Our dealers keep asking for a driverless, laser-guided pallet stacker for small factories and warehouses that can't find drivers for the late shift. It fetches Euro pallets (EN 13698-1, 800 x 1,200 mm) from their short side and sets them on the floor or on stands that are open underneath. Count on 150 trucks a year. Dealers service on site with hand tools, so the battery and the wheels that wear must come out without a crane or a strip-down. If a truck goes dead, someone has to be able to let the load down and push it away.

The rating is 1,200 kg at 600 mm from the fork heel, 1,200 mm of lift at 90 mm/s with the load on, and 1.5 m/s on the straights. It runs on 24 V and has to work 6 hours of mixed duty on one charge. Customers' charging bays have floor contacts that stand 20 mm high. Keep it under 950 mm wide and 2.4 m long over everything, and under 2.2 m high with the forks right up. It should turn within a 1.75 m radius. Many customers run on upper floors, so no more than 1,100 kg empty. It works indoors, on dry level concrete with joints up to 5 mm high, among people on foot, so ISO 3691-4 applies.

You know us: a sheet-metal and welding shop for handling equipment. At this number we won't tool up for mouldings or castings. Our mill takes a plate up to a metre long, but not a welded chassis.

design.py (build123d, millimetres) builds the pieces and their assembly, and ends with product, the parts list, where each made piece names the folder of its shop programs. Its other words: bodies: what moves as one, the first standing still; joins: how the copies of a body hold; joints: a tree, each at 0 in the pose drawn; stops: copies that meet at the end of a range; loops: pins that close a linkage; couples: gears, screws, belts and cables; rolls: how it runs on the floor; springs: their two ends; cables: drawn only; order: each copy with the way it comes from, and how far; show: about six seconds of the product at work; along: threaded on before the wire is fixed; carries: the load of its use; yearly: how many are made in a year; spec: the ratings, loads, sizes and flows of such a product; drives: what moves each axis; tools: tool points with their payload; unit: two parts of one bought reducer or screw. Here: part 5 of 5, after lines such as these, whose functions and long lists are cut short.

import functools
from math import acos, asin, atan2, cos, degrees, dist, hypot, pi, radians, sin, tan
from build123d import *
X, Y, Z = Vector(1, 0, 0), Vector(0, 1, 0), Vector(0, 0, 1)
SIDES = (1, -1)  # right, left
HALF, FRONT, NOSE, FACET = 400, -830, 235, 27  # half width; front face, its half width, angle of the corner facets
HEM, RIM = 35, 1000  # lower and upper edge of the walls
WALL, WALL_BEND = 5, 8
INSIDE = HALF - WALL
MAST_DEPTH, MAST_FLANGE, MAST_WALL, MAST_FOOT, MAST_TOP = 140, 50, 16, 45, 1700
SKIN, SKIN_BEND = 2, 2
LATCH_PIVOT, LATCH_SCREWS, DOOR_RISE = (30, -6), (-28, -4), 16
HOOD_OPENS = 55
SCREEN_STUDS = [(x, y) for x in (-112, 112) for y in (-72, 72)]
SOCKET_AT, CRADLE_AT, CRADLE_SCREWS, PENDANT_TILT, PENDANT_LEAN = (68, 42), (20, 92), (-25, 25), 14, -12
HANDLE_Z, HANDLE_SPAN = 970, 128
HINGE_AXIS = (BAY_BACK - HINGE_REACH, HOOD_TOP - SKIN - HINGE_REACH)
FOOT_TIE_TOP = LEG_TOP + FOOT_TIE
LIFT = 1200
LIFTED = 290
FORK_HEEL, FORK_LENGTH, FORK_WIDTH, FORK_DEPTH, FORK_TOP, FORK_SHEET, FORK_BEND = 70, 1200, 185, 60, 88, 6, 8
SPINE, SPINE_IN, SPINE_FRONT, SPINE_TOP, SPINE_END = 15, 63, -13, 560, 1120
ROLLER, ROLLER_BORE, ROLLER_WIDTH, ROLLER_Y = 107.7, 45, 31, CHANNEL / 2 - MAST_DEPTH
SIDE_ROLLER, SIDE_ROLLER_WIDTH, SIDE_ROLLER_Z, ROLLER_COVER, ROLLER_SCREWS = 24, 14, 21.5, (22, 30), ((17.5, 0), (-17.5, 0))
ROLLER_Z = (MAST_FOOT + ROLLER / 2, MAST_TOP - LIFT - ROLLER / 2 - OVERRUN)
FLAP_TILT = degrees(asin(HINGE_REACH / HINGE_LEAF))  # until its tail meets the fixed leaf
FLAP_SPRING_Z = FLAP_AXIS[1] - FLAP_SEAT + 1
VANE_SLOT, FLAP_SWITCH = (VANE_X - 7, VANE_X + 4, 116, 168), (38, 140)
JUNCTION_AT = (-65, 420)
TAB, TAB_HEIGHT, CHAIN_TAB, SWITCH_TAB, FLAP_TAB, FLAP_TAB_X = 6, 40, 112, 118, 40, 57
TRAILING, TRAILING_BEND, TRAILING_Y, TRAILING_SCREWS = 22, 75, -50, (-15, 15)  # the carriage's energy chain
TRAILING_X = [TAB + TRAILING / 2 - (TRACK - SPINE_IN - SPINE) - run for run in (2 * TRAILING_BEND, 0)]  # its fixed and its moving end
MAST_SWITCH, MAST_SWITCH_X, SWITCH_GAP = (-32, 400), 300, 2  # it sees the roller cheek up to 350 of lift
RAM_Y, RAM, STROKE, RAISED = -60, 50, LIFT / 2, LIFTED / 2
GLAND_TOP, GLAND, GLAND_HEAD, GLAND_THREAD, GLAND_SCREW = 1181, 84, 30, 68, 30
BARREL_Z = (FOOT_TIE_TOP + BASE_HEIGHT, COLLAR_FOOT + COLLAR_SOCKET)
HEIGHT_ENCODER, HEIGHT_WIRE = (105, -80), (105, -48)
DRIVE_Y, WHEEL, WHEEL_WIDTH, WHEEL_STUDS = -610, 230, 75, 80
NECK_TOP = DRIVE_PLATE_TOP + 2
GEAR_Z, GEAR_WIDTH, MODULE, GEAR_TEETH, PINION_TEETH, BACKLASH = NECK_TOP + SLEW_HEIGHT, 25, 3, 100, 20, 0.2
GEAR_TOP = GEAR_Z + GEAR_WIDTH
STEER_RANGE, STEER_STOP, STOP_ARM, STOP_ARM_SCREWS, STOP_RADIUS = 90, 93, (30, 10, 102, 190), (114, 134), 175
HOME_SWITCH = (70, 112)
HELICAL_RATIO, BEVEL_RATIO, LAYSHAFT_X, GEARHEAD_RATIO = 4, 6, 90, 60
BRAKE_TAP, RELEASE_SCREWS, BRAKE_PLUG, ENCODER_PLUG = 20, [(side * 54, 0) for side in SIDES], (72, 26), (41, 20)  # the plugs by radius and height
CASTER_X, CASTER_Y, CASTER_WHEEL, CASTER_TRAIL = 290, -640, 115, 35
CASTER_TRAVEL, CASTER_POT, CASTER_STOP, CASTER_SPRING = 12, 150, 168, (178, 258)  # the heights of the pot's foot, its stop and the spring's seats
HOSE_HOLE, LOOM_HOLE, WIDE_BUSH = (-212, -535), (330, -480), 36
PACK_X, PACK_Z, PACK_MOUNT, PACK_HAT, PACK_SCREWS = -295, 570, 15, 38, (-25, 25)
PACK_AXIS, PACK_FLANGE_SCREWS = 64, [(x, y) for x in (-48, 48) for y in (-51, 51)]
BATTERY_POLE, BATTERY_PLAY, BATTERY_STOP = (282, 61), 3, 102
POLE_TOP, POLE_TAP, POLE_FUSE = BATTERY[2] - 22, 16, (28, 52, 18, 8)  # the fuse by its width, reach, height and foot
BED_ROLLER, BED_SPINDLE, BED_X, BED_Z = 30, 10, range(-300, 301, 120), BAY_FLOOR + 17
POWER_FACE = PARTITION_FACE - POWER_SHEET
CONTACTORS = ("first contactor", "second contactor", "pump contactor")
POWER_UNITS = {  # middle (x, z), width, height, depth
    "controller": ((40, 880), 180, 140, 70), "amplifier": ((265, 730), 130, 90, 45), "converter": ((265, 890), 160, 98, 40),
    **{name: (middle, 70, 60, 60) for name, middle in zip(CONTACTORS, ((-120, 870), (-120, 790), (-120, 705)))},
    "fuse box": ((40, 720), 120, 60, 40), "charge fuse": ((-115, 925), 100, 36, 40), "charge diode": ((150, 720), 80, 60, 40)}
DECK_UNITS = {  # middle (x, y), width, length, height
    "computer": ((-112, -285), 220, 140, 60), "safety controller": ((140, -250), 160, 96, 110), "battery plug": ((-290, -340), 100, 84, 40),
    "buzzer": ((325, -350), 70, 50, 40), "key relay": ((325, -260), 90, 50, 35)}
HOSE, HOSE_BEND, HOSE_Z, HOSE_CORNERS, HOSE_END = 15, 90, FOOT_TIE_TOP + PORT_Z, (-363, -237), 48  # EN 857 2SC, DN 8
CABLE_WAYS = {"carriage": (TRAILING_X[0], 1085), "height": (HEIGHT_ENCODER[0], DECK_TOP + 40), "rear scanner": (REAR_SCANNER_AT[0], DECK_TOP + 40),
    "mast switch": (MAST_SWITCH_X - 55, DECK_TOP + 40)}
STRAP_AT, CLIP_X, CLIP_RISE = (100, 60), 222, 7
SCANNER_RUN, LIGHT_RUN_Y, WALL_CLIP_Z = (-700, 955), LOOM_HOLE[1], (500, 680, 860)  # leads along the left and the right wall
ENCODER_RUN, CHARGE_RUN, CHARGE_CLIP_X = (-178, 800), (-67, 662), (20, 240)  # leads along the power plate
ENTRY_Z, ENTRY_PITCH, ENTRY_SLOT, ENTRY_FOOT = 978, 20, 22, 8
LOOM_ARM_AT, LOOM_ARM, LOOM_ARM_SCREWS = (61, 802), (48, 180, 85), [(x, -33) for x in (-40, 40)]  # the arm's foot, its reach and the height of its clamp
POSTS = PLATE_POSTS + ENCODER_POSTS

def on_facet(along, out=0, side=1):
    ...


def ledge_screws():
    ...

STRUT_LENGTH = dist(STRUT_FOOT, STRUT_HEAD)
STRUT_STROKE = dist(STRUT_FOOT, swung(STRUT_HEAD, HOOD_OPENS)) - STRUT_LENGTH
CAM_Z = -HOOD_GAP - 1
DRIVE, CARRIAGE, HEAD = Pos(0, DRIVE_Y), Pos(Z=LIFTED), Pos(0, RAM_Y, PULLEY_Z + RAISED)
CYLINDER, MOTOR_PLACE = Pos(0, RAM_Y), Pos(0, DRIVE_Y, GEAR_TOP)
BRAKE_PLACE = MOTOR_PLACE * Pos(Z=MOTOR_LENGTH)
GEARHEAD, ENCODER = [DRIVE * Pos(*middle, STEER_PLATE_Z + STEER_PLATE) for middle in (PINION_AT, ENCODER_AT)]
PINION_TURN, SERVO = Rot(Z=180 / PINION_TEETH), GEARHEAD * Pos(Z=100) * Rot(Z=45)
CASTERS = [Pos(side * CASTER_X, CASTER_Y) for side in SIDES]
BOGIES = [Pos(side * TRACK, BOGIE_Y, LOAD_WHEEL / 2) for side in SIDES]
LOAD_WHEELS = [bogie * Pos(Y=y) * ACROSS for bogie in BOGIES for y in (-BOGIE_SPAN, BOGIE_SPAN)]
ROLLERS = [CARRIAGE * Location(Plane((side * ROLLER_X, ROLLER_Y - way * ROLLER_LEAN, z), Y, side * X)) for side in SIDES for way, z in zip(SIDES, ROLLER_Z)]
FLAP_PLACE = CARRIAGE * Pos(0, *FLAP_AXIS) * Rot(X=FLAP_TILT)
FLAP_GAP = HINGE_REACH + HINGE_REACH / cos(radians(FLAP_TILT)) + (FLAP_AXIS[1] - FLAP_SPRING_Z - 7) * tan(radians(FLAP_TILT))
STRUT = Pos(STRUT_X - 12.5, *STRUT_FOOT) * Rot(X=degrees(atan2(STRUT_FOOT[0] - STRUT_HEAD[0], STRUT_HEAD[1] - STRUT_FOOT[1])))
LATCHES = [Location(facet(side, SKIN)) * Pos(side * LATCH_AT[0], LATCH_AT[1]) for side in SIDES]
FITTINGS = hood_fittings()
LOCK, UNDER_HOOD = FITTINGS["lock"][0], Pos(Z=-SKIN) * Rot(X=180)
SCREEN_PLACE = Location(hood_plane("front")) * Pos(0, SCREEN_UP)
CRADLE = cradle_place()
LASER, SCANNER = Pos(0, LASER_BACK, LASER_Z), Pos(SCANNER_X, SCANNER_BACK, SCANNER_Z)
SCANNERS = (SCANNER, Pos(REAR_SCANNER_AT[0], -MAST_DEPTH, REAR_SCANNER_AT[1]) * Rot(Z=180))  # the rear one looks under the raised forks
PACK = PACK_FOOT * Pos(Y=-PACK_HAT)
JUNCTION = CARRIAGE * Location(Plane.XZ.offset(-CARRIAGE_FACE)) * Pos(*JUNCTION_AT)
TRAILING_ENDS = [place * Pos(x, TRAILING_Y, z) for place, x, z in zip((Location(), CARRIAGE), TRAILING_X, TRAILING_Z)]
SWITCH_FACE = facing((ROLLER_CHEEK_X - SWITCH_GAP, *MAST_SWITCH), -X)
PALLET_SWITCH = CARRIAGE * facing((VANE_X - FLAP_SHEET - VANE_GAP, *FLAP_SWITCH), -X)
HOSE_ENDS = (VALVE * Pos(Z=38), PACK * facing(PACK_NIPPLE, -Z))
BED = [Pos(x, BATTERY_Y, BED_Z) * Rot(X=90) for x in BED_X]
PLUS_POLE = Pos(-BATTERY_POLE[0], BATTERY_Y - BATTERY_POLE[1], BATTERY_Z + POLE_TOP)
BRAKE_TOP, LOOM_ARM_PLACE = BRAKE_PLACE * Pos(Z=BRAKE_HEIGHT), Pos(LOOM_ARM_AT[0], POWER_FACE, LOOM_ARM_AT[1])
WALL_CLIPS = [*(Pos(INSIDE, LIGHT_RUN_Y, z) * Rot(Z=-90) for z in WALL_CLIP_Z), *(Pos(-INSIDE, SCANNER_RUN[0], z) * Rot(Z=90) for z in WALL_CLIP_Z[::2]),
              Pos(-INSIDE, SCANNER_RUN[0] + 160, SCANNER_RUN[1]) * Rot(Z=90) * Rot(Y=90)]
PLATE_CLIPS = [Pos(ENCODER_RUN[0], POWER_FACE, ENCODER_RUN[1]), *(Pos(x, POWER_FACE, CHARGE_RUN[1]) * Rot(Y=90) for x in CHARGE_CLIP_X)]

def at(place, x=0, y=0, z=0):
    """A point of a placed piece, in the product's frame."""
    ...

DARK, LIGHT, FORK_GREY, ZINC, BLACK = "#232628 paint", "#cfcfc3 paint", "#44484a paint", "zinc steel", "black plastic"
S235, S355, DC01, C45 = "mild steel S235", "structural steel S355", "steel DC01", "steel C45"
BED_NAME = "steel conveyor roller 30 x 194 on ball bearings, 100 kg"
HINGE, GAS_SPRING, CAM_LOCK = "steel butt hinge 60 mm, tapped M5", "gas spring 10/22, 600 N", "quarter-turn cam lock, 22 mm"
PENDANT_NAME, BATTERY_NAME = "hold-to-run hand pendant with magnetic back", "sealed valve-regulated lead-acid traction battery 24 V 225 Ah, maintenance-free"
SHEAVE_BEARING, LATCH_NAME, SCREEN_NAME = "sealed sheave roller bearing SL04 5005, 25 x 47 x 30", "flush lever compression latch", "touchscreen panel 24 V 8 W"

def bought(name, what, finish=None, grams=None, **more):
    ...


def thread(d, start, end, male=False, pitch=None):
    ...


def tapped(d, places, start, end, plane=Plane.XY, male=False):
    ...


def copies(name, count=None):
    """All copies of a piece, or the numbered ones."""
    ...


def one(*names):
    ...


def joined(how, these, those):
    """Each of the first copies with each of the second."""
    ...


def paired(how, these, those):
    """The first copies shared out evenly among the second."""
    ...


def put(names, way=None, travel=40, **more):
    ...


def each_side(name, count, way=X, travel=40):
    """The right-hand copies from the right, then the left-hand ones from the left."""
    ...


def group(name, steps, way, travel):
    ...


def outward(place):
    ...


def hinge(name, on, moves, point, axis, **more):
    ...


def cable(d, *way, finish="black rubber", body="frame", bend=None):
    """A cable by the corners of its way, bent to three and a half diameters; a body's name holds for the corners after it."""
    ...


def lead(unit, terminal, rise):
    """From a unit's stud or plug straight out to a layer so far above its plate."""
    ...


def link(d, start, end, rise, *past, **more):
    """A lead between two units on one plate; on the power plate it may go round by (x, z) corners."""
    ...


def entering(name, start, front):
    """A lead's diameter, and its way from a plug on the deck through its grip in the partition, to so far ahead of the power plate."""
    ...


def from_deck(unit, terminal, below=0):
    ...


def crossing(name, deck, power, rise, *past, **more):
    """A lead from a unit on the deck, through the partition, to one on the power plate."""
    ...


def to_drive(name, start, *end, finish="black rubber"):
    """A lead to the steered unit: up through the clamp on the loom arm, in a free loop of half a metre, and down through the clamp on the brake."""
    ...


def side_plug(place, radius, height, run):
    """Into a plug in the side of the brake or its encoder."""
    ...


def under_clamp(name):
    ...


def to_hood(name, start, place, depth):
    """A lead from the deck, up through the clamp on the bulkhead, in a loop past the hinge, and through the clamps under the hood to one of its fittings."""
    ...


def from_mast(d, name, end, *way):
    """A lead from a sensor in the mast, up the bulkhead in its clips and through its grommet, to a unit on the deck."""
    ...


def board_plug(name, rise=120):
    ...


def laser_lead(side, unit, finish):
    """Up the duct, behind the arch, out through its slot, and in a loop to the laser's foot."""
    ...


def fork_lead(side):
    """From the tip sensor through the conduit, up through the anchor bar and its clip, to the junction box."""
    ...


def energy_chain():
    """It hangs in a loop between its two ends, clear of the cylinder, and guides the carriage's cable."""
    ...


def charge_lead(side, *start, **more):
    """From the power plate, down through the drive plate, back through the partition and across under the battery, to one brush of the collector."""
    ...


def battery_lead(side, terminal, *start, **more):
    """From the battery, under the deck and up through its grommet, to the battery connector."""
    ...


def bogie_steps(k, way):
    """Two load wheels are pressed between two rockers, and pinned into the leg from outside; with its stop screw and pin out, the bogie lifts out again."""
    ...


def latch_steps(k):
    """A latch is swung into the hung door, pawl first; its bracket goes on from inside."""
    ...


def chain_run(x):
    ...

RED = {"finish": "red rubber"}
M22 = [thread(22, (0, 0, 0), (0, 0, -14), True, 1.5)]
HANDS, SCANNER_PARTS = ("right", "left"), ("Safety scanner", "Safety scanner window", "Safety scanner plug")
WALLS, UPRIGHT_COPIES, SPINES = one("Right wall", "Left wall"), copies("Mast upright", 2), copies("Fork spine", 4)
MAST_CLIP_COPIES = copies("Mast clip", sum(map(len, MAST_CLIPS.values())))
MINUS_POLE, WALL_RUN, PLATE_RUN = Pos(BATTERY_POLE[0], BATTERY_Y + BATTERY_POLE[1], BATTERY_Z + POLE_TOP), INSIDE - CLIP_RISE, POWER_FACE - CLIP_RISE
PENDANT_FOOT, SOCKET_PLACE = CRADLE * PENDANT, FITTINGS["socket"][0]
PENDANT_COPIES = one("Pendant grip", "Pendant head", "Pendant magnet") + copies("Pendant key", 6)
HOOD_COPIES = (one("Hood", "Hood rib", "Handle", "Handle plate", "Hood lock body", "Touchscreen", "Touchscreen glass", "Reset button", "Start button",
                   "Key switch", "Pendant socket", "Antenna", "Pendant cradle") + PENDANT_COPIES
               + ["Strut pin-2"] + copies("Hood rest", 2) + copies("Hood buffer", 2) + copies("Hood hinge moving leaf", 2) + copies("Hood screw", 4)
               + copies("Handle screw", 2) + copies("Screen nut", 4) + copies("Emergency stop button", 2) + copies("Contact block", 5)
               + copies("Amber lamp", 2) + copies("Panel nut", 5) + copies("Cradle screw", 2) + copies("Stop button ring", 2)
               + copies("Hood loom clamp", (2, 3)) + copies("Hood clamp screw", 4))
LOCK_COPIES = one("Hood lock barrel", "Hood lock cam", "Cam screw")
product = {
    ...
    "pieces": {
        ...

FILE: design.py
        **{name: {"bought": what, "finish": "black rubber", "material": "rubber NBR"} for name, what in {
            "Partition grommet": "grommet 28 x 36, for 6 mm sheet", "Cable grommet": "grommet 8 x 20, for 6 mm sheet",
            "Deck grommet": "slit sealing grommet 120 x 60, for two 10 mm leads",
            "Carriage grommet": "grommet 5 x 12, for 45 mm plate", "Plate grommet": "grommet 28 x 36, for 20 mm plate"}.items()},
        **{name: {"bought": "self-adhesive cable clip 4 to 8 mm", "finish": BLACK, "material": "PA6"}
           for name in ("Cable clip", "Carriage clip", "Mast clip", "Wall clip", "Plate clip")},
        **bought("Side floor light", "sealed red LED strip 24 V 4 W, self-adhesive", "#ff2a14 plastic", 40),
        **bought("Front floor light", "sealed red LED strip 24 V 3 W, self-adhesive", "#ff2a14 plastic", 30),
        **bought("Battery tray", BATTERY_NAME, "#55595c paint", 30000),
        **bought("Battery cells", BATTERY_NAME, BLACK, 168000, threads=tapped(10, [(-BATTERY_POLE[0], -BATTERY_POLE[1])], POLE_TOP, POLE_TOP - POLE_TAP)),
        **bought("Bed roller spindle", BED_NAME, ZINC, 140), **bought("Bed roller", BED_NAME, ZINC, 260),
        **bought("Door latch", LATCH_NAME, BLACK, 110, threads=tapped(5, [(0, y) for y in LATCH_SCREWS], -22, -12)),
        **bought("Latch lever", LATCH_NAME, BLACK, 70), **bought("Latch bracket", "mounting bracket of the lever latch", ZINC, 40),
        **bought("Hood buffer", "FOOT 10x3"), **bought("Gas spring tube", GAS_SPRING, "black paint", 220), **bought("Gas spring rod", GAS_SPRING, "chrome", 180),
        **bought("Handle", "bow handle 128 mm, M6", BLACK, 70, threads=tapped(6, [(side * HANDLE_SPAN / 2, 0) for side in SIDES], 0, 14)),
        **bought("Hood lock body", CAM_LOCK, BLACK, 30, threads=[thread(22, (0, 0, 0), (0, 0, -9), True, 1.5)]),
        **bought("Hood lock barrel", CAM_LOCK, "chrome", 20, threads=tapped(5, [(0, 0)], CAM_Z - 2.8, CAM_Z + 8)),
        **bought("Hood lock cam", "hook cam 28 mm, 8 mm square", ZINC),
        **bought("Touchscreen", SCREEN_NAME, "#a9b4ba plastic", 900, threads=tapped(4, SCREEN_STUDS, 0, -10, male=True)),
        **bought("Touchscreen glass", SCREEN_NAME, "#6f7a7c plastic", 60),
        **bought("Reset button", "push button 22 mm, reset", "#6a2a28 plastic", 15, threads=M22),
        **bought("Start button", "push button 22 mm, start", "#2f7a62 plastic", 15, threads=M22),
        **bought("Key switch", "key switch 22 mm, off, on and override", BLACK, 50, threads=M22),
        **bought("Emergency stop button", "emergency stop button 22 mm, twist release", "#c8321e plastic", 40, threads=M22),
        **bought("Stop button ring", "yellow backing ring 60 mm for a 22 mm stop button", "#d9d48e plastic", 3, material="PC"),
        **bought("Contact block", "two-pole contact block with ring nut", "#55595c plastic", 25, threads=[thread(22, (0, 0, -SKIN), (0, 0, -16), pitch=1.5)]),
        **bought("Amber lamp", "amber LED flasher 24 V 3 W", "#f08a14 plastic", 70, threads=M22),
        **bought("Pendant socket", "8-pole socket with angled plug", BLACK, 90, threads=M22),
        **bought("Antenna", "Wi-Fi puck antenna", BLACK, 60, threads=M22),
        **bought("Panel nut", "panel nut M22 x 1.5", "brass", threads=[thread(22, (0, 0, 0), (0, 0, 5), pitch=1.5)]),
        **bought("Pendant cradle", "pendant holder with ledge and cheeks", "black paint", 300, material=S235, threads=tapped(5, [(0, up) for up in CRADLE_SCREWS], 0, 12)),
        **bought("Pendant grip", PENDANT_NAME, "#4b4f55 plastic", 130), **bought("Pendant head", PENDANT_NAME, "#c4c4bc plastic", 220),
        **bought("Pendant key", PENDANT_NAME, BLACK),
        **bought("Pendant magnet", "MAGNET 30x5"),

        **bought("Anchor nut", "ISO4032 M16"), **bought("Anchor lock nut", "ISO4035 M16"), **bought("Pack nut", "ISO4032 M6, with thread lock"),
        **bought("Screen nut", "ISO4032 M4, with thread lock"), **bought("Spring seat nut", "ISO4032 M5"), **bought("Bleed screw", "ISO4762 M6x10"),
        **bought("Pole screw", "ISO4762 M10x20, with thread lock"),
        **{name: {"bought": f"ISO4762 {size}, with thread lock"} for size, names in {
            "M3x6": ["Board screw"], "M4x10": ["Encoder screw"], "M5x10": ["Deck unit screw"],
            "M5x12": ["Junction box screw", "Power unit screw", "Scanner screw", "Loom arm screw"], "M5x14": ["Rear scanner screw", "Cable entry screw"],
            "M5x16": ["Servo screw", "Roller screw"], "M5x30": ["Energy chain screw"], "M6x8": ["Spring seat screw"],
            "M6x10": ["Battery stop screw", "Prop screw"], "M6x14": ["Power plate screw", "Collector screw"],
            "M6x16": ["Laser screw", "Pinion screw", "Height encoder screw", "Scanner bracket screw", "Pack flange screw", "Steering encoder screw"],
            "M6x20": ["Gearhead screw"],
            "M6x60": ["Brake screw"], "M8x25": ["Mast cap screw", "Stop arm screw", "Motor screw", "Saddle screw"], "M10x20": ["Pack screw"], "M10x25": ["Wheel bolt"],
            "M10x30": ["Caster screw"], "M10x35": ["Slewing bearing screw", "Drive plate screw"], "M10x80": ["Ring gear screw"],
            "M10x100": ["Post screw"]}.items() for name in names},
        **{name: {"bought": f"ISO7380 {size}, with thread lock", "finish": "blackened steel"} for size, names in {
            "M5x8": ["Battery door screw", "Cam screw", "Flap screw", "Hood screw"], "M5x10": ["Guard screw", "Latch screw", "Cradle screw", "Hood clamp screw"],
            "M5x12": ["Hinge screw", "Pin lock screw", "Drive clamp screw"], "M5x14": ["Flap hinge screw", "Bulkhead clamp screw"],
            "M6x10": ["Strap screw"], "M6x16": ["Handle screw"]}.items() for name in names},
    },
    "bodies": {
        "frame": one("Mast bulkhead"),  # with the front door, which lifts off its hooks once both latches are open
        "drive unit": one("Slewing bearing inner ring", "Gearbox housing", "Ring gear", "Stop arm", "Traction motor case", "Traction stator", "Traction brake")
        + one("Traction encoder") + copies("Ring gear screw", 8) + copies("Stop arm screw", 2) + copies("Motor screw", 4) + copies("Brake screw", 3) + copies("Encoder screw", 2)
        + copies("Brake hand release", 2) + ["Motor bracket-1", "Drive loom clamp-2"] + copies("Drive clamp screw", (3, 4)),
        "drive wheel": one("Gearbox output shaft", "Drive wheel hub", "Drive tyre") + copies("Wheel bolt", 5),
        "layshaft": one("Gearbox layshaft"),
        "traction rotor": one("Gearbox input pinion", "Traction rotor", "Brake disc"),
        "steering pinion": one("Steering gearhead output", "Pinion key", "Steering pinion", "Pinion washer", "Pinion screw"),
        "steering rotor": one("Steering gearhead sun", "Steering servo rotor"),
        "measuring pinion": one("Measuring pinion"),
        **{f"{hand} caster plunger": [f"Caster plunger-{k}"] for k, hand in enumerate(HANDS, 1)},
        **{f"{hand} caster": [f"Caster fork-{k}"] for k, hand in enumerate(HANDS, 1)},
        **{f"{hand} caster wheel": [f"Caster wheel-{k}"] for k, hand in enumerate(HANDS, 1)},
        **{f"{hand} rocker": [f"{name}-{2 * k + n}" for name in ("Rocker", "Rocker bush", "Wheel axle") for n in (1, 2)]
           + copies("Wheel bearing inner ring", range(4 * k + 1, 4 * k + 5)) + copies("Wheel shim", range(4 * k + 1, 4 * k + 5)) for k, hand in enumerate(HANDS)},
        **{f"load wheel {k}": [f"Load wheel hub-{k}", f"Load wheel tyre-{k}"] + copies("Wheel bearing outer ring", (2 * k - 1, 2 * k)) for k in range(1, 5)},
        "ram": one("Ram", "Ram guide", "Head block", "Pulley bearing inner ring", "Pulley pin", "Pulley circlip", "Chain guard")
        + copies("Head cheek", 2) + copies("Pulley spacer", 2) + copies("Guard screw", 8),
        "pulley": one("Chain pulley", "Pulley bearing outer ring"),
        "carriage": one("Carriage plate", "Anchor bar", "Top tie", "Pallet switch", "Flap hinge fixed leaf", "Spring seat screw", "Flap spring", "Junction box")
        + one("Chain carriage end", "Height wire end", "Flap tab") + SPINES + copies("Fork", 2) + copies("Fork nose", 2) + copies("Tip plate", 2) + copies("Fork conduit", 2)
        + copies("Cheek gusset", 2) + copies("Roller cheek", 2) + copies("Roller stud", 4) + copies("Roller shim", 4) + copies("Mast roller inner ring", 4)
        + copies("Roller screw", 8) + copies("Fork tip sensor", 2) + copies("Flap hinge screw", 2) + copies("Junction box screw", 2) + copies("Anchor nut", (3, 4))
        + ["Anchor lock nut-2", "Anchor pin-2", "Chain tab-2", "Energy chain end-2"] + copies("Energy chain screw", (3, 4)) + copies("Sensor nut", 3)
        + copies("Carriage grommet", 2) + copies("Carriage clip", 2),
        **{f"mast roller {k}": [f"Mast roller outer ring-{k}"] for k in range(1, 5)},
        **{f"side roller {k}": [f"Side roller-{k}"] for k in range(1, 5)},
        **{f"bed roller {k}": [f"Bed roller-{k}"] for k in range(1, len(BED) + 1)},
        "flap": one("Pallet flap", "Flap hinge moving leaf", "Spring seat nut") + copies("Flap screw", 3),

        **{f"{hand} latch": [f"Latch lever-{k}"] for k, hand in enumerate(HANDS, 1)},
        "hood": HOOD_COPIES,
        "lock": LOCK_COPIES,
        "strut tube": one("Gas spring tube"),
        "strut rod": one("Gas spring rod"),
    },
    "joins": [  # MIG fillets; the seams between wall and upright are dressed flush, and the hood and the door are TIG welded
        *joined("weld", one("Mast bulkhead"), copies("Leg", 2) + copies("Rib", 2) + UPRIGHT_COPIES + one("Foot tie", "Yoke", "Bay floor", "Deck", "Strut lug")),
        *joined("weld", one("Mast bulkhead"), one("Chain tab", "Switch tab", "Upper battery guide")), ["Upper battery guide-2", "Partition-1", "weld"],
        *paired("weld", one("Right ear", "Left ear"), UPRIGHT_COPIES),
        *joined("weld", one("Foot tie"), copies("Leg", 2) + copies("Rib", 2)), *paired("weld", copies("Leg cheek", 4), copies("Leg", 2)),
        *paired("weld", copies("Mast foot", 2), UPRIGHT_COPIES), *paired("weld", copies("Cable duct", 2), UPRIGHT_COPIES), *paired("weld", WALLS, UPRIGHT_COPIES),
        *joined("weld", one("Partition"), copies("Leg", 2) + one("Bay floor", "Deck")),
        *joined("weld", WALLS, one("Partition", "Bay floor", "Deck", "Sill", "Front rail")), *paired("weld", copies("Drive ledge", 6), WALLS + one("Partition")),
        *joined("weld", one("Arch plate"), one("Right ear", "Left ear", "Laser bracket") + copies("Arch roof", 2) + copies("Arch tie", 2)),
        *joined("weld", one("Carriage plate"), SPINES + copies("Fork", 2) + copies("Roller cheek", 2) + one("Anchor bar", "Top tie", "Flap tab")),
        *paired("weld", SPINES, copies("Fork", 2)), *paired("weld", copies("Fork nose", 2), copies("Fork", 2)),
        *paired("weld", copies("Tip plate", 2), copies("Fork nose", 2)), *paired("weld", copies("Fork conduit", 2), copies("Fork spine", (2, 3))),
        *paired("weld", copies("Roller stud", 4), copies("Roller cheek", 2)), ["Chain tab-2", "Fork spine-3", "weld"],
        *joined("weld", one("Carriage plate"), copies("Cheek gusset", 2)),
        *paired("weld", copies("Cheek gusset", 2), copies("Roller cheek", 2)), *paired("weld", copies("Cheek gusset", 2), copies("Fork spine", (1, 4))),
        *joined("weld", one("Anchor bar"), copies("Fork spine", (2, 3))), *joined("weld", one("Top tie"), SPINES + copies("Roller cheek", 2)),
        *joined("weld", one("Cylinder barrel"), one("Cylinder base", "Cylinder collar")), *joined("weld", one("Head block"), copies("Head cheek", 2)),
        *joined("weld", one("Front door"), one("Door baffle") + copies("Door hook", 2)), *joined("weld", one("Hood"), copies("Hood rest", 2) + one("Hood rib")),
        *joined("weld", one("Bay floor"), copies("Battery guide", 2)),
        *paired("press", copies("Rocker bush", 4), copies("Rocker", 4)), ["Gland bush-1", "Gland-1", "press"], ["Pulley bearing outer ring-1", "Chain pulley-1", "press"],
        *paired("press", copies("Anchor pin", 2), one("Chain fixed end", "Chain carriage end")),
        *paired("press", copies("Wheel bearing outer ring", 8), copies("Load wheel hub", 4)),
        *paired("press", copies("Wheel bearing inner ring", 8), copies("Wheel axle", 4)),
        *joined("press", copies("Wheel axle", 2), copies("Rocker", 2)), *joined("press", copies("Wheel axle", (3, 4)), copies("Rocker", (3, 4))),
        ["Saddle-1", "Cylinder barrel-1", "clamp"],
        ["Pendant magnet-1", "Pendant cradle-1", "magnet"], ["Pendant magnet-1", "Pendant grip-1", "glue"],
        ["Touchscreen glass-1", "Touchscreen-1", "glue"],
        *paired("glue", copies("Side floor light", 2), WALLS), ["Front floor light-1", "Sill-1", "glue"],
        *paired("glue", copies("Hood buffer", 2), copies("Hood rest", 2)),
        *joined("glue", copies("Cable clip", 4) + MAST_CLIP_COPIES, one("Mast bulkhead")), *joined("glue", copies("Carriage clip", 2), one("Carriage plate")),
        *paired("glue", copies("Wall clip", len(WALL_CLIPS)), WALLS), *joined("glue", copies("Plate clip", len(PLATE_CLIPS)), one("Power plate")),
    ],
    "joints": [
        hinge("steering", "frame", "drive unit", at(DRIVE, z=NECK_TOP + 15), Z, range=[-STEER_RANGE, STEER_RANGE]),
        hinge("traction", "drive unit", "drive wheel", at(DRIVE, z=WHEEL / 2), X),
        hinge("layshaft", "drive unit", "layshaft", at(DRIVE, LAYSHAFT_X, 0, 220), Z),
        hinge("traction rotor", "drive unit", "traction rotor", at(MOTOR_PLACE, z=100), Z),
        hinge("steering pinion", "frame", "steering pinion", at(GEARHEAD), Z),
        hinge("steering rotor", "frame", "steering rotor", at(SERVO, z=40), Z),
        hinge("measuring pinion", "frame", "measuring pinion", at(ENCODER, z=20), Z),
        {"name": "lift", "type": "slide", "on": "frame", "moves": "ram", "at": list(at(CYLINDER, z=GLAND_TOP)), "axis": [0, 0, 1], "range": [-RAISED, STROKE - RAISED]},
        {"name": "forks", "type": "slide", "on": "frame", "moves": "carriage", "at": [0, ROLLER_Y, LIFTED + sum(ROLLER_Z) / 2], "axis": [0, 0, 1],
            "range": [-LIFTED, LIFT - LIFTED]},
        hinge("pulley", "ram", "pulley", at(HEAD), X),
        *(hinge(f"mast roller {k}", "carriage", f"mast roller {k}", at(roller, z=ROLLER_WIDTH / 2), X) for k, roller in enumerate(ROLLERS, 1)),
        *(hinge(f"side roller {k}", "carriage", f"side roller {k}", at(roller, z=SIDE_ROLLER_Z), Y) for k, roller in enumerate(ROLLERS, 1)),
        *(hinge(f"bed roller {k}", "frame", f"bed roller {k}", at(roller), Y) for k, roller in enumerate(BED, 1)),
        hinge("pallet flap", "carriage", "flap", at(FLAP_PLACE), X, range=[-FLAP_TILT, 0]),
        # each caster takes 1.0 to 1.4 kN as it rises, and leaves the rest of that end's 6.3 kN to the drive wheel, in a dip or on a worn tyre too
        *({"name": f"{hand} caster spring", "type": "slide", "on": "frame", "moves": f"{hand} caster plunger", "at": list(at(caster, z=CASTER_SPRING[0])),
            "axis": [0, 0, 1], "range": [0, CASTER_TRAVEL]} for hand, caster in zip(HANDS, CASTERS)),
        *(hinge(f"{hand} caster", f"{hand} caster plunger", f"{hand} caster", at(caster, z=CASTER_POT), Z) for hand, caster in zip(HANDS, CASTERS)),
        *(hinge(f"{hand} caster wheel", f"{hand} caster", f"{hand} caster wheel", at(caster, 0, CASTER_TRAIL, CASTER_WHEEL / 2), X)
            for hand, caster in zip(HANDS, CASTERS)),
        *(hinge(f"{hand} rocker", "frame", f"{hand} rocker", at(bogie), X, range=[-4, 4], holds_by="load") for hand, bogie in zip(HANDS, BOGIES)),
        *(hinge(f"load wheel {k + 1}", f"{HANDS[k // 2]} rocker", f"load wheel {k + 1}", at(wheel), X) for k, wheel in enumerate(LOAD_WHEELS)),
        # the gas spring lifts the unlocked hood and holds it open by its push, not by friction
        hinge("hood", "frame", "hood", (0, *HINGE_AXIS), -X, range=[0, HOOD_OPENS], after={"hood lock": -90}, holds_by=one("Gas spring tube", "Gas spring rod")),
        hinge("hood lock", "hood", "lock", at(LOCK), outward(LOCK), range=[-90, 0], holds_by=one("Hood lock body", "Hood lock barrel")),
        *(hinge(f"{hand} latch", "frame", f"{hand} latch", at(latch, 0, *LATCH_PIVOT), Plane(latch).x_dir, range=[-90, 0], holds_by=[f"Door latch-{k}", f"Latch lever-{k}"])
          for k, (hand, latch) in enumerate(zip(HANDS, LATCHES), 1)),
        hinge("strut swing", "frame", "strut tube", at(STRUT), X),
        {"name": "strut", "type": "slide", "on": "strut tube", "moves": "strut rod", "at": list(at(STRUT, z=100)), "axis": list(outward(STRUT)),
            "range": [0, STRUT_STROKE]},
    ],
    "loops": [{"between": ["strut rod", "hood"], "at": list(at(STRUT, z=STRUT_LENGTH)), "axis": [1, 0, 0]}],
    "stops": [
        {"joint": "lift", "at": -RAISED, "between": one("Head cheek", "Gland")}, {"joint": "lift", "at": STROKE - RAISED, "between": one("Ram guide", "Gland")},
        {"joint": "pallet flap", "at": -FLAP_TILT, "between": one("Pallet flap", "Carriage plate")},
        {"joint": "pallet flap", "at": 0, "between": one("Pallet flap", "Flap hinge fixed leaf")},
        {"joint": "hood", "at": 0, "between": one("Hood buffer", "Front rail")},
        *({"joint": f"{hand} caster spring", "at": end, "between": [f"Caster plunger-{k}", f"Caster mount-{k}"]}
            for k, hand in enumerate(HANDS, 1) for end in (0, CASTER_TRAVEL)),
    ],
    "couples": [
        {"follows": "forks", "drive": "lift", "ratio": LIFT / STROKE, "cable": True},
        *({"follows": f"mast roller {k}", "drive": "forks", "between": [f"Mast roller outer ring-{k}", f"Mast upright-{(k + 1) // 2}"], "friction": True}
            for k in range(1, 5)),
        {"follows": "steering pinion", "drive": "steering", "ratio": -GEAR_TEETH / PINION_TEETH, "between": one("Steering pinion", "Ring gear")},
        {"follows": "measuring pinion", "drive": "steering", "ratio": -GEAR_TEETH / PINION_TEETH, "between": one("Measuring pinion", "Ring gear")},
        {"follows": "steering rotor", "drive": "steering pinion", "ratio": GEARHEAD_RATIO, "between": one("Steering gearhead sun", "Steering gearhead output"),
            "unit": True},
        {"follows": "layshaft", "drive": "traction", "ratio": BEVEL_RATIO, "between": one("Gearbox layshaft", "Gearbox output shaft"), "unit": True},
        {"follows": "traction rotor", "drive": "layshaft", "ratio": -HELICAL_RATIO, "between": one("Gearbox input pinion", "Gearbox layshaft"), "unit": True},
    ],
    "springs": [{"copy": "Flap spring-1", "from": ["carriage", [0, FORK_HEEL, FLAP_SPRING_Z + LIFTED]], "to": ["flap", [0, FORK_HEEL + FLAP_GAP, FLAP_SPRING_Z + LIFTED]]},
        *({"copy": f"Caster spring-{k}", "from": ["frame", list(at(caster, z=CASTER_SPRING[1]))], "to": [f"{hand} caster plunger", list(at(caster, z=CASTER_SPRING[0]))]}
            for k, (hand, caster) in enumerate(zip(HANDS, CASTERS), 1))],
    "drives": [
        {"joint": "traction", "by": one("Traction stator", "Traction rotor"), "rated": 105, "peak": 250, "speed": 750, "brake": True},
        {"joint": "steering", "by": one("Steering servo case", "Steering servo rotor"), "rated": 150, "peak": 300, "speed": 60, "brake": False},
        # 180 bar on the 50 mm ram, less its seal's drag; the "brake" is the pack's check valve
        {"joint": "lift", "by": one("Cylinder barrel", "Ram"), "rated": 32000, "peak": 33900, "speed": 45, "brake": True},
    ],
    "tools": [{"on": "Fork-1", "at": [0, FORK_HEEL + 600, FORK_TOP + LIFTED], "payload_kg": 1200}],
    "carries": [{"on": copies("Fork", 2), "newtons": 11800}],
    "rolls": {"along": [0, -1, 0], "driven_by": "traction",
              "wheels": [["traction", "Drive tyre-1"], *([f"{hand} caster wheel", f"Caster wheel-{k}"] for k, hand in enumerate(HANDS, 1)),
                  *([f"load wheel {k}", f"Load wheel tyre-{k}"] for k in range(1, 5))]},
    # Battery, 24 V 225 Ah: 250 A fuse on its plus pole, connector, two contactors in series (35 mm2 leads). The collector charges it through a diode and an
    #   80 A fuse, ahead of the contactors: the brushes are dead off the charging plate, and the charger reaches a flat battery, with the key off too.
    # Power rail, 24 V 250 A, behind both contactors: traction controller (motor 80 A, 190 A peak), pump contactor (pump 130 A), and through the 30 A fuse
    #   the steering amplifier (servo 11 A, 22 A peak). The controller works the pump contactor and the lowering valve from this rail.
    # Key rail, 24 V 10 A, from the 15 A fuse through the key relay, which the key switch closes and a flat battery opens: the DC converter, and the
    #   controller's key input, which precharges the power rail. With the key off nothing draws. The key's override position bridges the cut-off, so that the
    #   pendant can drive the truck to its charger; with no power at all, the load is let down and the brake released by hand, behind the front door.
    # Control rail, 24 V 8 A, from the DC converter: computer, safety controller and its outputs, interface board, laser, scanners, screen, encoders.
    # Safety inputs, in two channels: both stop buttons, both scanners, the pendant, the traction and steering encoders and the mast switch.
    # Safety outputs: one for each contactor's coil, whose mirror contact is read back before every start, and one for the brake. A stop ramps the motor
    #   down under the speed monitor's watch; then, or at once if the ramp is missed, the brake falls in and both contactors open.
    # The safety controller picks the scanners' fields by speed and steering angle, and allows 0.3 m/s with the forks above the mast switch, and forks first.
    #   Forks first, the rear scanner guards from under the raised forks; it is muted only for the length of a pallet, at a station.
    #   No field covers the flanks, so it also limits the wheel to 0.27 m/s / sin(steering angle), and no flank moves sideways faster than 0.3 m/s (ISO 3691-4):
    #   1.5 m/s up to 10 degrees, 0.54 at 30, 0.27 at 90. Buzzer and lamps warn in every turn.
    # The last 150 mm into a pallet are driven at 0.1 m/s: the truck stops within 10 mm of the pallet switch's signal, and the flap has 20 left.
    # A truck that can't start against a floor joint backs off and takes it at 0.3 m/s.
    # The interface board switches lamps, floor lights and buzzer, and reads the fork tips, the pallet switch and the steering home switch, which only help
    #   to dock and to calibrate. CAN links all controllers.
    "cables": [
        *chain_run(-4.5), *chain_run(4.5), energy_chain(),
        cable(HOSE, at(HOSE_ENDS[1], z=HOSE_END), (*HOSE_HOLE, HOSE_Z), (HOSE_HOLE[0], HOSE_CORNERS[0], HOSE_Z), (0, HOSE_CORNERS[1], HOSE_Z),
            at(HOSE_ENDS[0], z=HOSE_END), bend=HOSE_BEND),
        {"d": 1, "finish": "steel", "through": [["frame", [*HEIGHT_WIRE, FOOT_TIE_TOP + 100], [0, 0, 1]],
            ["carriage", [*HEIGHT_WIRE, SPINE_TOP + LIFTED - 20], [0, 0, 1]]]},
        # power rail
        battery_lead(-1, "battery +", *(at(PLUS_POLE, 0, POLE_FUSE[1] + y, POLE_FUSE[2] / 2) for y in (0, 12)), **RED),
        battery_lead(1, "battery -", at(MINUS_POLE), at(MINUS_POLE, z=33)),
        crossing("battery +", ("battery plug", "+"), ("first contactor", "lower"), 135, **RED), crossing("battery -", ("battery plug", "-", 72), ("controller", "B-"), 170),
        link(10, ("first contactor", "upper"), ("second contactor", "upper"), 120, **RED),
        link(10, ("second contactor", "lower"), ("controller", "B+"), 130, **RED), link(10, ("second contactor", "lower"), ("pump contactor", "lower"), 130, **RED),
        cable(10, *lead("pump contactor", "upper", 200), (-190, -633, 880), (PACK_X + 25, -562, 880), at(PACK, 25, -PACK_AXIS - 20, 244), **RED),
        cable(10, *lead("controller", "B-", 210), (PACK_X - 25, -643, 925), (PACK_X - 25, -562, 900), at(PACK, -25, -PACK_AXIS - 20, 244)),
        *(to_drive(phase, lead("controller", phase, 100), under_clamp(phase), at(MOTOR_PLACE, x, -95, 210), at(MOTOR_PLACE, x, -95, 184), finish="orange rubber")
            for phase, x in zip("UVW", (-28, 0, 28))),
        to_drive("motor sensor", lead("controller", "motor sensor", 100), under_clamp("motor sensor"), at(MOTOR_PLACE, 50, -85, 225), at(MOTOR_PLACE, 40, -145, 185),
            at(MOTOR_PLACE, 0, -145, 140), at(MOTOR_PLACE, 0, -122, 140)),
        cable(5, *lead("controller", "coils", 145), (-40, POWER_FACE - 145, 900), (-100, -670, 860), (PACK_X - 22, -700, 800), (PACK_X - 22, -700, PACK_Z), at(PACK, -22, -186)),
        link(4, ("controller", "coils"), ("pump contactor", "coil"), 145, (-30, 820)),
        link(6, ("pump contactor", "lower"), ("fuse box", "steering in"), 115, **RED), link(6, ("fuse box", "steering out"), ("amplifier", "+"), 130, **RED),
        link(6, ("controller", "B-"), ("amplifier", "-"), 135, (160, 870)),
        *(cable(6, *lead("amplifier", plug, 110), at(SERVO, side * 14, 0, 190), at(SERVO, side * 14, 0, 137)) for plug, side in (("motor", -1), ("encoder", 1))),
        # charging
        link(8, ("first contactor", "lower"), ("charge fuse", "battery"), 150, **RED),
        link(8, ("charge fuse", "diode"), ("charge diode", "cathode"), 95, (-50, 772), (85, 772), **RED),
        charge_lead(1, *lead("charge diode", "anode", 95), (LOOM_HOLE[0], POWER_FACE - 95, 660), **RED),
        charge_lead(-1, *lead("controller", "B-", 115), (CHARGE_RUN[0], POWER_FACE - 115, 880), (CHARGE_RUN[0], PLATE_RUN, 780), (CHARGE_RUN[0], PLATE_RUN, CHARGE_RUN[1]),
            (LOOM_HOLE[0], PLATE_RUN, CHARGE_RUN[1])),
        # key rail and control rail
        link(4, ("first contactor", "lower"), ("fuse box", "control in"), 108, **RED),
        crossing("key supply", ("key relay", "in"), ("fuse box", "control out"), 110, (200, 780), **RED),
        crossing("converter +", ("key relay", "out"), ("converter", "+"), 90, **RED), crossing("controller key", ("key relay", "out"), ("controller", "key"), 120, **RED),
        crossing("converter -", ("key relay", "-"), ("converter", "-"), 90), link(4, ("controller", "B-"), ("converter", "-"), 128, (40, 950)),
        to_hood("key", lead("key relay", "key", 150), FITTINGS["button"][2], 42), crossing("control supply", ("safety controller", "supply"), ("converter", "out"), 100),
        # safety circuit
        *(crossing(name, ("safety controller", "contactors"), (name, "coil"), rise) for name, rise in zip(CONTACTORS, (100, 160))),
        *(to_drive(name, [*way, (*way[-1][:2], LOOM_ARM_AT[1] + 33)], under_clamp(name), *side_plug(*plug))
            for name, plug in (("brake", (BRAKE_PLACE, *BRAKE_PLUG, 32)), ("traction encoder", (BRAKE_TOP, *ENCODER_PLUG, 20)))
            for _, *way in [entering(name, from_deck("safety controller", name), 105)]),
        cable(*entering("steering encoder", from_deck("safety controller", "steering encoder"), 30), (ENCODER_RUN[0], POWER_FACE - 30, SCANNER_RUN[1]),
            *((ENCODER_RUN[0], PLATE_RUN, ENCODER_RUN[1] + z) for z in (40, -40)), at(ENCODER, -32, 20, 200), at(ENCODER, z=130), at(ENCODER, z=78)),
        cable(*entering("front scanner", from_deck("safety controller", "front scanner"), 45), *((x, POWER_FACE - 45, SCANNER_RUN[1]) for x in (-130, -WALL_RUN)),
            (-WALL_RUN, *SCANNER_RUN), (-WALL_RUN, SCANNER_RUN[0], 380), at(SCANNER, 0, -14, 260), at(SCANNER, 0, -14, 168)),
        from_mast(7, "rear scanner", ("safety controller", "rear scanner"), at(SCANNERS[1], 0, -14, 168), at(SCANNERS[1], 0, -14, 195)),
        from_mast(4, "mast switch", ("safety controller", "mast switch"), at(SWITCH_FACE, z=50), (CABLE_WAYS["mast switch"][0], *MAST_SWITCH),
            (CABLE_WAYS["mast switch"][0], CLIP_RISE - MAST_DEPTH, MAST_SWITCH[1])),
        *(to_hood(f"{hand} stop", lead("safety controller", f"{hand} stop", 150), place, 42) for hand, place in zip(HANDS, FITTINGS["stop"])),
        *(to_hood(name, lead("safety controller", "buttons", 150), place, 42) for name, place in zip(("reset", "start"), FITTINGS["button"])),
        to_hood("pendant", lead("safety controller", "pendant", 158), SOCKET_PLACE, 14),
        # buses, sensors and lamps
        link(5, ("controller", "amplifier"), ("amplifier", "bus"), 120), crossing("safety", ("safety controller", "controller"), ("controller", "safety"), 118),
        crossing("bus", ("computer", "bus", 45), ("controller", "bus"), 108), link(6, ("safety controller", "computer"), ("computer", "safety"), 170),
        cable(5, *board_plug("bus"), *lead("computer", "board", 130)[::-1]), cable(4, *board_plug("buzzer"), *lead("buzzer", "plug", 130)[::-1]),
        cable(*entering("home switch", board_plug("home switch", 140), 80), (160, POWER_FACE - 80, 790), (105, POWER_FACE - 80, 760), at(DRIVE, 105, HOME_SWITCH[1], 660),
            at(DRIVE, *HOME_SWITCH, 600), at(DRIVE, *HOME_SWITCH, GEAR_TOP + 52)),
        cable(*entering("floor lights", board_plug("floor lights", 115), POWER_FACE - LIGHT_RUN_Y), (WALL_RUN, LIGHT_RUN_Y, ENTRY_Z), (WALL_RUN, LIGHT_RUN_Y, 460),
            (LOOM_HOLE[0] - 7, LOOM_HOLE[1], 360), (LOOM_HOLE[0] - 7, LOOM_HOLE[1], 60), (360, -480, HEM - 3), (INSIDE - 4.5, -480, HEM - 3)),
        *(cable(4, (side * (INSIDE - 0.5), -730, HEM - 3), (side * (INSIDE - 0.5), -745, HEM - 3), (side * 240, FRONT + WALL + 0.5, HEM - 3),
            (side * 225, FRONT + WALL + 0.5, HEM - 3)) for side in SIDES),
        from_mast(5, "height", ("computer", "height"), *((HEIGHT_ENCODER[0], HEIGHT_ENCODER[1] - 25, FOOT_TIE_TOP + z) for z in (97, 112))),
        # the carriage's cable, on either side of its energy chain
        cable(7, *board_plug("carriage", 140), (TRAILING_X[0], -230, 950), (TRAILING_X[0], -200, CABLE_WAYS["carriage"][1]),
            (TRAILING_X[0], TRAILING_Y, CABLE_WAYS["carriage"][1]), at(TRAILING_ENDS[0], z=TAB_HEIGHT), at(TRAILING_ENDS[0])),
        cable(7, at(TRAILING_ENDS[1]), at(TRAILING_ENDS[1], z=90), at(TRAILING_ENDS[1], 0, 55, 90), at(JUNCTION, z=57), at(JUNCTION, z=28), body="carriage"),
        *(fork_lead(side) for side in SIDES),
        cable(4, at(PALLET_SWITCH, z=50), at(CARRIAGE, JUNCTION_AT[0] + 20, *FLAP_SWITCH), at(JUNCTION, 20, -70, 17), at(JUNCTION, 20, -28, 17), body="carriage"),
        laser_lead(1, "safety controller", "#a9a79a rubber"), laser_lead(-1, "computer", "#4f9a9c rubber"),
        to_hood("screen", lead("computer", "screen", 140), SCREEN_PLACE, 38), to_hood("antenna", lead("computer", "antenna", 150), FITTINGS["antenna"][0], 14),
        *(to_hood(f"{hand} lamp", board_plug(f"{hand} lamp", 140), lamp, 14) for lamp, hand in zip(FITTINGS["lamp"], HANDS)),
        cable(9, at(PENDANT_FOOT, 0, -22, 16), at(PENDANT_FOOT, 0, -62, 16), (*on_facet(62, 34), 880), (*on_facet(58, 22), 560), (*on_facet(68, 22), 438),
            (*on_facet(142, 22), 438), (*on_facet(158, 22), 560), (*on_facet(160, 34), 900),
              at(SOCKET_PLACE, 0, -75, 50), at(SOCKET_PLACE, 0, -34, 50), body="hood"),
    ],
    "order": [
        # chassis, mast and arch are welded in one jig, with gauge bars between the uprights' webs, and coated
        put("Mast bulkhead-1"), put(copies("Leg", 2), -Z, 60), put(copies("Leg cheek", (1, 3)), X), put(copies("Leg cheek", (2, 4)), -X), put("Foot tie-1", Y, 130),
        put(copies("Rib", 2), Y, 120), put("Yoke-1", Y, 90), put(UPRIGHT_COPIES, Y, 150), put(copies("Mast foot", 2), -Z), put(copies("Cable duct", 2), -Y),
        put(one("Chain tab", "Switch tab"), Y, 130), put("Right ear-1", X), put("Arch plate-1", -Y, 160), put("Left ear-1", -X), put("Laser bracket-1", -Y),
        put(copies("Arch tie", 2), -Y, 150), put(copies("Arch roof", 2), -Y, 150),
        put(one("Bay floor", "Deck", "Strut lug", "Upper battery guide"), -Y, 280), put(copies("Battery guide", 2), -Y, 280), put("Partition-1", -Y),
        put("Upper battery guide-2", X, 790),
        put("Right wall-1", X, 120), put("Left wall-1", -X, 120), put(copies("Drive ledge", 6), -Z, 280), put(one("Sill", "Front rail"), -Y, 80),
        # running gear
        put("Drive plate-1", -Z, 290), put(copies("Drive plate screw", len(ledge_screws())), Z),
        *bogie_steps(1, X), *bogie_steps(2, -X),
        *(put([f"Caster {part}-{k}" for part in ("mount", "plunger", "spring", "fork", "wheel")], -Z, 270) for k in (1, 2)), put(copies("Caster screw", 8), Z),
        put(one("Charging collector", "Antistatic strap"), path=[[0, 12, 0], [0, 0, -130]]),
        put(copies("Collector screw", 2) + one("Strap screw"), path=[[0, 110, 0], [0, 0, -130]]),
        # drive and steering
        put(one("Slewing bearing outer ring", "Slewing bearing inner ring"), Z, 720), put(copies("Slewing bearing screw", 8), Z, 50),
        *group("gearbox", [put(one("Gearbox housing", "Gearbox input pinion", "Gearbox layshaft", "Gearbox output shaft")),
            put(one("Drive wheel hub", "Drive tyre"), -X, 160), put(copies("Wheel bolt", 5), -X)], -Z, 360),
        put("Ring gear-1", Z, 680), put(copies("Ring gear screw", 8), Z, 90), put("Stop arm-1", Z), put(copies("Stop arm screw", 2), Z),
        put(one("Traction motor case", "Traction stator", "Traction rotor"), Z, 690), put(copies("Motor screw", 4), Z),
        put(one("Traction brake", "Brake disc") + copies("Brake hand release", 2), Z, 80),
        *group("motor bracket", [put("Motor bracket-1"), put("Drive loom clamp-2", -Y), put(copies("Drive clamp screw", (3, 4)), Y, 15)], Z, 80),
        put(copies("Brake screw", 3), Z, 65), put("Traction encoder-1", Z, 80), put(copies("Encoder screw", 2), Z, 15),
        put(copies("Post", len(POSTS)), Z, 80),
        *group("steering encoder", [put("Encoder plate-1"), put(one("Steering encoder", "Measuring pinion"), Z, 60), put(copies("Steering encoder screw", 4), Z, 20)], Z, 690),
        *group("steering drive", [
            put("Steering plate-1"), put(one("Steering gearhead case", "Steering gearhead output", "Steering gearhead sun"), Z, 70),
            put(copies("Gearhead screw", 4), Z, 25),
            put("Pinion key-1", Plane(PINION_TURN).x_dir, 20), put("Steering pinion-1", -Z, 45), put("Pinion washer-1", -Z, 10), put("Pinion screw-1", -Z, 20),
            put(one("Steering servo case", "Steering servo rotor"), Z, 30), put(copies("Servo screw", 4), Z, 20), put("Steering home switch-1", Z, 30),
            put("Sensor nut-4", Z)], Z, 690),
        put(copies("Post screw", len(POSTS)), Z, 110),
        # lift
        put(one("Navigation laser", "Navigation laser window"), -Y, 150), put(copies("Laser screw", 4), Y, 70),
        put("Height encoder-1", Y, 110), put(copies("Height encoder screw", 2), Z, 20), put("Mast switch-1", -X, 25), put("Sensor nut-5", -X),
        put("Ram prop-1", Y, 100), put(copies("Prop screw", 2), Y, 80),
        put([f"{name}-2" for name in SCANNER_PARTS], Y, 130), put(copies("Rear scanner screw", 4), path=[[0, -60, 0], [600, 0, 0]]),
        put("Energy chain end-1", Y, 60), put(copies("Energy chain screw", 2), X, 35), put(MAST_CLIP_COPIES, Y, 20),
        put("Hood loom clamp-1", -Y), put(copies("Bulkhead clamp screw", 2), Y, 15),
        {"group": "fixed chain", "steps": [put("Chain fixed end-1"), put("Anchor nut-1", -Z, 60)]}, put("@fixed chain", Z, 250),
        *(put(name, path=[[0, 0, -40], [0, 200, 0]]) for name in ("Anchor nut-2", "Anchor lock nut-1")), put("Anchor pin-1", X, 30),
        *group("carriage", [
            put("Carriage plate-1"), put(SPINES, -Y, 1100), put(copies("Fork conduit", 2), Y, 1100), put(one("Anchor bar") + copies("Cheek gusset", 2), -Y, 80),
            put(copies("Fork", 2), Y, 1200), put(copies("Fork nose", 2), Y), put(copies("Tip plate", 2), -Z), put(copies("Roller cheek", 2), -Y, 60),
            put("Top tie-1", Z), put(one("Flap tab") + ["Chain tab-2"], -Y, 60), *each_side("Roller stud", 4, travel=20), *each_side("Roller shim", 4),
            put(copies("Carriage clip", 2), -Y, 20), put(copies("Carriage grommet", 2), Z, 50),
            *(put([f"Mast roller inner ring-{k}", f"Mast roller outer ring-{k}", f"Side roller-{k}"], X if k < 3 else -X) for k in range(1, 5)),
            *each_side("Roller screw", 8, travel=25), put("Height wire end-1", -Z, 15),
            put(copies("Fork tip sensor", 2), Y, 70), put(copies("Sensor nut", 2), Y), put("Pallet switch-1", -X, 25), put("Sensor nut-3", -X), put("Junction box-1", -Y, 220),
            put(copies("Junction box screw", 2), -Y, 15), put("Energy chain end-2", -Y, 50), put(copies("Energy chain screw", (3, 4)), X, 35),
            {"group": "flap", "steps": [put(one("Flap hinge fixed leaf", "Flap hinge moving leaf")), put("Pallet flap-1", Y),
                put(copies("Flap screw", 3), outward(FLAP_PLACE * Rot(X=-90)), 10), put("Spring seat nut-1", -outward(FLAP_PLACE * Rot(X=-90)), 10)]},
            put("Spring seat screw-1", Y, 15), put("Flap spring-1", Y, 25), put("@flap", Y), put(copies("Flap hinge screw", 2), -Y, 15),
            {"group": "carried chain", "steps": [put("Chain carriage end-1"), put("Anchor nut-3", -Z, 60)]}, put("@carried chain", Z, 420),
            put("Anchor nut-4", -Z, 40), put("Anchor lock nut-2", -Z, 25), put("Anchor pin-2", X, 30)], Z, 1420),
        {"group": "head", "steps": [put("Head block-1"), *each_side("Head cheek", 2)]},
        {"group": "gland", "steps": [put("Gland-1"), put("Gland bush-1", -Z, 35), put("Rod seal-1", Z, 25), put("Wiper-1", Z, 10), put("Gland O-ring-1", -Z, 35)]},
        {"group": "plunger", "steps": [put("Ram-1"), put("Ram guide-1", -Z), put("@gland", Z, 220)]},
        {"group": "pulley", "steps": [put("Chain pulley-1"), put(one("Pulley bearing inner ring", "Pulley bearing outer ring"), X),
            *each_side("Pulley spacer", 2, travel=10)]},
        *group("cylinder", [
            put("Cylinder barrel-1"), put("Cylinder base-1", -Z, 15), put("Cylinder collar-1", Z, 25), put("@plunger", Z, 600), put("@head", Z),
            put("Bleed seal-1", X, 10), put("Bleed screw-1", X, 15),
            put("@pulley", Z, 150), put("Pulley pin-1", X, 90), put("Pulley circlip-1", -X, 10)], Z, 900),
        put("Saddle-1", path=[[0, 0, 60], [0, 60, 0]]), put(copies("Saddle screw", 2), Y, 25),
        {"group": "port", "steps": [put("Hose-burst valve-1"), put("Port seal-1", Y, 15)]}, put("@port", path=[[0, -70, 0], [0, 0, -140]]),
        put("Chain guard-1", Z, 190), put(copies("Guard screw", (1, 2, 5, 6)), Y, 15), put(copies("Guard screw", (3, 4, 7, 8)), -Y, 15),
        put(copies("Mast cap", 2), Z), put(copies("Mast cap screw", 4), Z),
        {"group": "power pack", "steps": [put(one("Pump and valve block", "Hand lowering valve", "Oil tank", "Pump motor")), *each_side("Pack flange screw", 8, Z, 220),
            put("Pack bracket-1", Y), put(copies("Pack screw", 2), Y)]},
        put(copies("Pack mount", 4), -Y, 15), put("@power pack", path=[[0, -20, 0], [0, 0, 700]]), put(copies("Pack nut", 4), -Y, 15),
        put(copies("Partition grommet", 2), path=[[0, 20, 0], [0, 0, -20]]),
        put("Hose end-1", path=[[0, -40, 0], [0, 0, -140]]), put("Hose end-2", -Z, 20),
        # electrics
        put(copies("Plate grommet", 2), -Z, 290), put("Deck grommet-1", Z, 350),
        put(copies("Cable grommet", len(CABLE_WAYS)) + copies("Cable clip", 4), path=[[0, -20, 0], [0, 0, 350]]),
        *group("power plate", [put("Power plate-1"), put(copies("Contactor", len(CONTACTORS)), -Y),
                               put(one("Traction controller", "Steering amplifier", "DC converter", "Charge diode", "Charge fuse", "Control fuse box"), -Y),
                               put(copies("Power unit screw", 4 * len(POWER_UNITS)), -Y, 15), put(copies("Plate clip", len(PLATE_CLIPS)), -Y, 20),
                               *group("loom arm", [put("Loom arm-1"), put("Drive loom clamp-1", Y), put(copies("Drive clamp screw", 2), -Y, 15)], -Y, 90),
                               put(copies("Loom arm screw", 2), -Y, 15)], Z, 370),
        put(copies("Power plate screw", 4), path=[[0, -110, 0], [0, 0, 400]]), *each_side("Wall clip", len(WALL_CLIPS), -X, 20),
        put(one("Navigation computer", "Safety controller", "Battery connector", "Buzzer", "Key relay"), Z, 350),
        put(copies("Deck unit screw", 4 * len(DECK_UNITS)), Z, 350),
        put(copies("Board standoff", 4), Z, 10), put("Interface board-1", Z, 200), put(copies("Board screw", 4), Z, 10),
        put(one("Left cable entry", "Right cable entry"), Z), put(copies("Cable entry screw", 4), Y, 15),
        *group("scanner", [put(one(*SCANNER_PARTS)), put("Scanner bracket-1", Y),
            put(copies("Scanner screw", 4), Y, 15)], -Y, 110),
        put(copies("Scanner bracket screw", 2), Z, 20), put(copies("Side floor light", 2) + one("Front floor light"), -Z, 10),
        *(put([f"Bed roller spindle-{k}", f"Bed roller-{k}"], path=[[0, 0, 60], [HALF + 20 - x, 0, 0]]) for k, x in enumerate(BED_X, 1)),
        *group("battery", [put(one("Battery tray", "Battery cells")), put("Main fuse-1", Z), put("Pole screw-1", Z)], X, 720), *each_side("Battery stop", 2, travel=100),
        *(put(copies("Battery stop screw", pair), path=[[0, 0, 15], [side * 80, 0, 0]]) for side, pair in zip(SIDES, ((1, 2), (3, 4)))),
        *each_side("Battery door", 2), *each_side("Battery door screw", 8, travel=12),
        # door and hood
        {"group": "door", "steps": [put("Front door-1"), put(one("Door baffle") + copies("Door hook", 2), Y)]},
        put("@door", path=[[0, 0, DOOR_RISE], [0, -130, 0]]), *latch_steps(1), *latch_steps(2),

        {"group": "hood", "steps": [
            put("Hood-1"), put(copies("Hood rest", 2) + one("Hood rib"), -Z, 120), put(copies("Hood buffer", 2), -Z, 10),
            *(put([f"Hood hinge fixed leaf-{k}", f"Hood hinge moving leaf-{k}"], -Z) for k in (1, 2)), put(copies("Hood screw", 4), Z, 10),
            put("Handle-1", -Y), put("Handle plate-1", Y, 15), put(copies("Handle screw", 2), Y, 15),
            put(one("Touchscreen", "Touchscreen glass"), outward(SCREEN_PLACE), 50), put(copies("Screen nut", 4), -outward(SCREEN_PLACE), 15),
            put(one("Reset button", "Start button", "Key switch"), outward(SCREEN_PLACE), 20), put(copies("Contact block", 3), -outward(SCREEN_PLACE), 20),
            *(step for k, place in enumerate(FITTINGS["stop"], 1)
                for step in (put(f"Stop button ring-{k}", outward(place), 10), put([f"Emergency stop button-{k}", f"Amber lamp-{k}"], outward(place), 20),
                put([f"Contact block-{k + 3}", f"Panel nut-{k}"], -outward(place), 20))),
            put(one("Pendant socket", "Pendant cradle"), outward(CRADLE), 20), put(["Panel nut-3"] + copies("Cradle screw", 2), -outward(CRADLE), 15),
            put("Antenna-1", Z, 20), put("Panel nut-4", -Z, 15), put(copies("Hood loom clamp", (2, 3)), -Z), put(copies("Hood clamp screw", 4), Z, 12),
            put(one("Hood lock body", "Hood lock barrel"), outward(LOCK), 25), put("Panel nut-5", -outward(LOCK), 20), put("Hood lock cam-1", -outward(LOCK), 10),
            put("Cam screw-1", -outward(LOCK), 12),
            put(one("Gas spring tube", "Gas spring rod"), -Z, 100), put("Strut pin-2", -X)]},
        put("@hood", path=[[0, -24, 0], [0, 0, 320]]), put(copies("Hinge screw", 4), Y, 15),
        put("Strut pin-1", path=[[-40, 0, 0], [0, 0, 300]], aside={name: [0, -300, 500] for name in HOOD_COPIES + LOCK_COPIES if name not in PENDANT_COPIES}),
        *group("pendant", [put(one("Pendant grip", "Pendant head") + copies("Pendant key", 6)), put("Pendant magnet-1", -outward(PENDANT_FOOT), 10)],
            outward(PENDANT_FOOT), 40),
    ],
    "show": [
        {"light": True, "move": {"lift": -RAISED + 10}, "seconds": 0.8},
        {"move": {"traction": -400}, "seconds": 1.1},
        {"move": {"pallet flap": -FLAP_TILT}, "seconds": 0.2},
        {"move": {"lift": STROKE - RAISED}, "seconds": 1.7},
        {"move": {"traction": 0}, "seconds": 1.1},
        {"move": {"steering": STEER_RANGE}, "seconds": 0.6},
        {"move": {"steering": 0, "lift": 0, "pallet flap": 0}, "seconds": 1},
    ],
    "spec": {"grams": 930000,
             "volts": 24, "watts": 570, "run_hours": 7,  # the mean draw over a shift, with half of the runs empty
             "mates": [["Cylinder base-1", "G3/8"]],
             "flows": [{"of": "oil", "bar": 180, "in": list(at(HOSE_ENDS[0], z=HOSE_END - 8)), "out": [0, RAM_Y, BARREL_Z[0] + 100], "bore": 8}],
             "work": [{"drive": "lift", "by": "fluid", "out": "forks", "travel": LIFT, "newtons": 11800, "rated": 32000}],
             "loads": [{"in": "Cylinder barrel-1", "bar": 180}, {"joint": "steering", "newton_metres": 150}, {"joint": "traction", "newton_metres": 105}]},
}
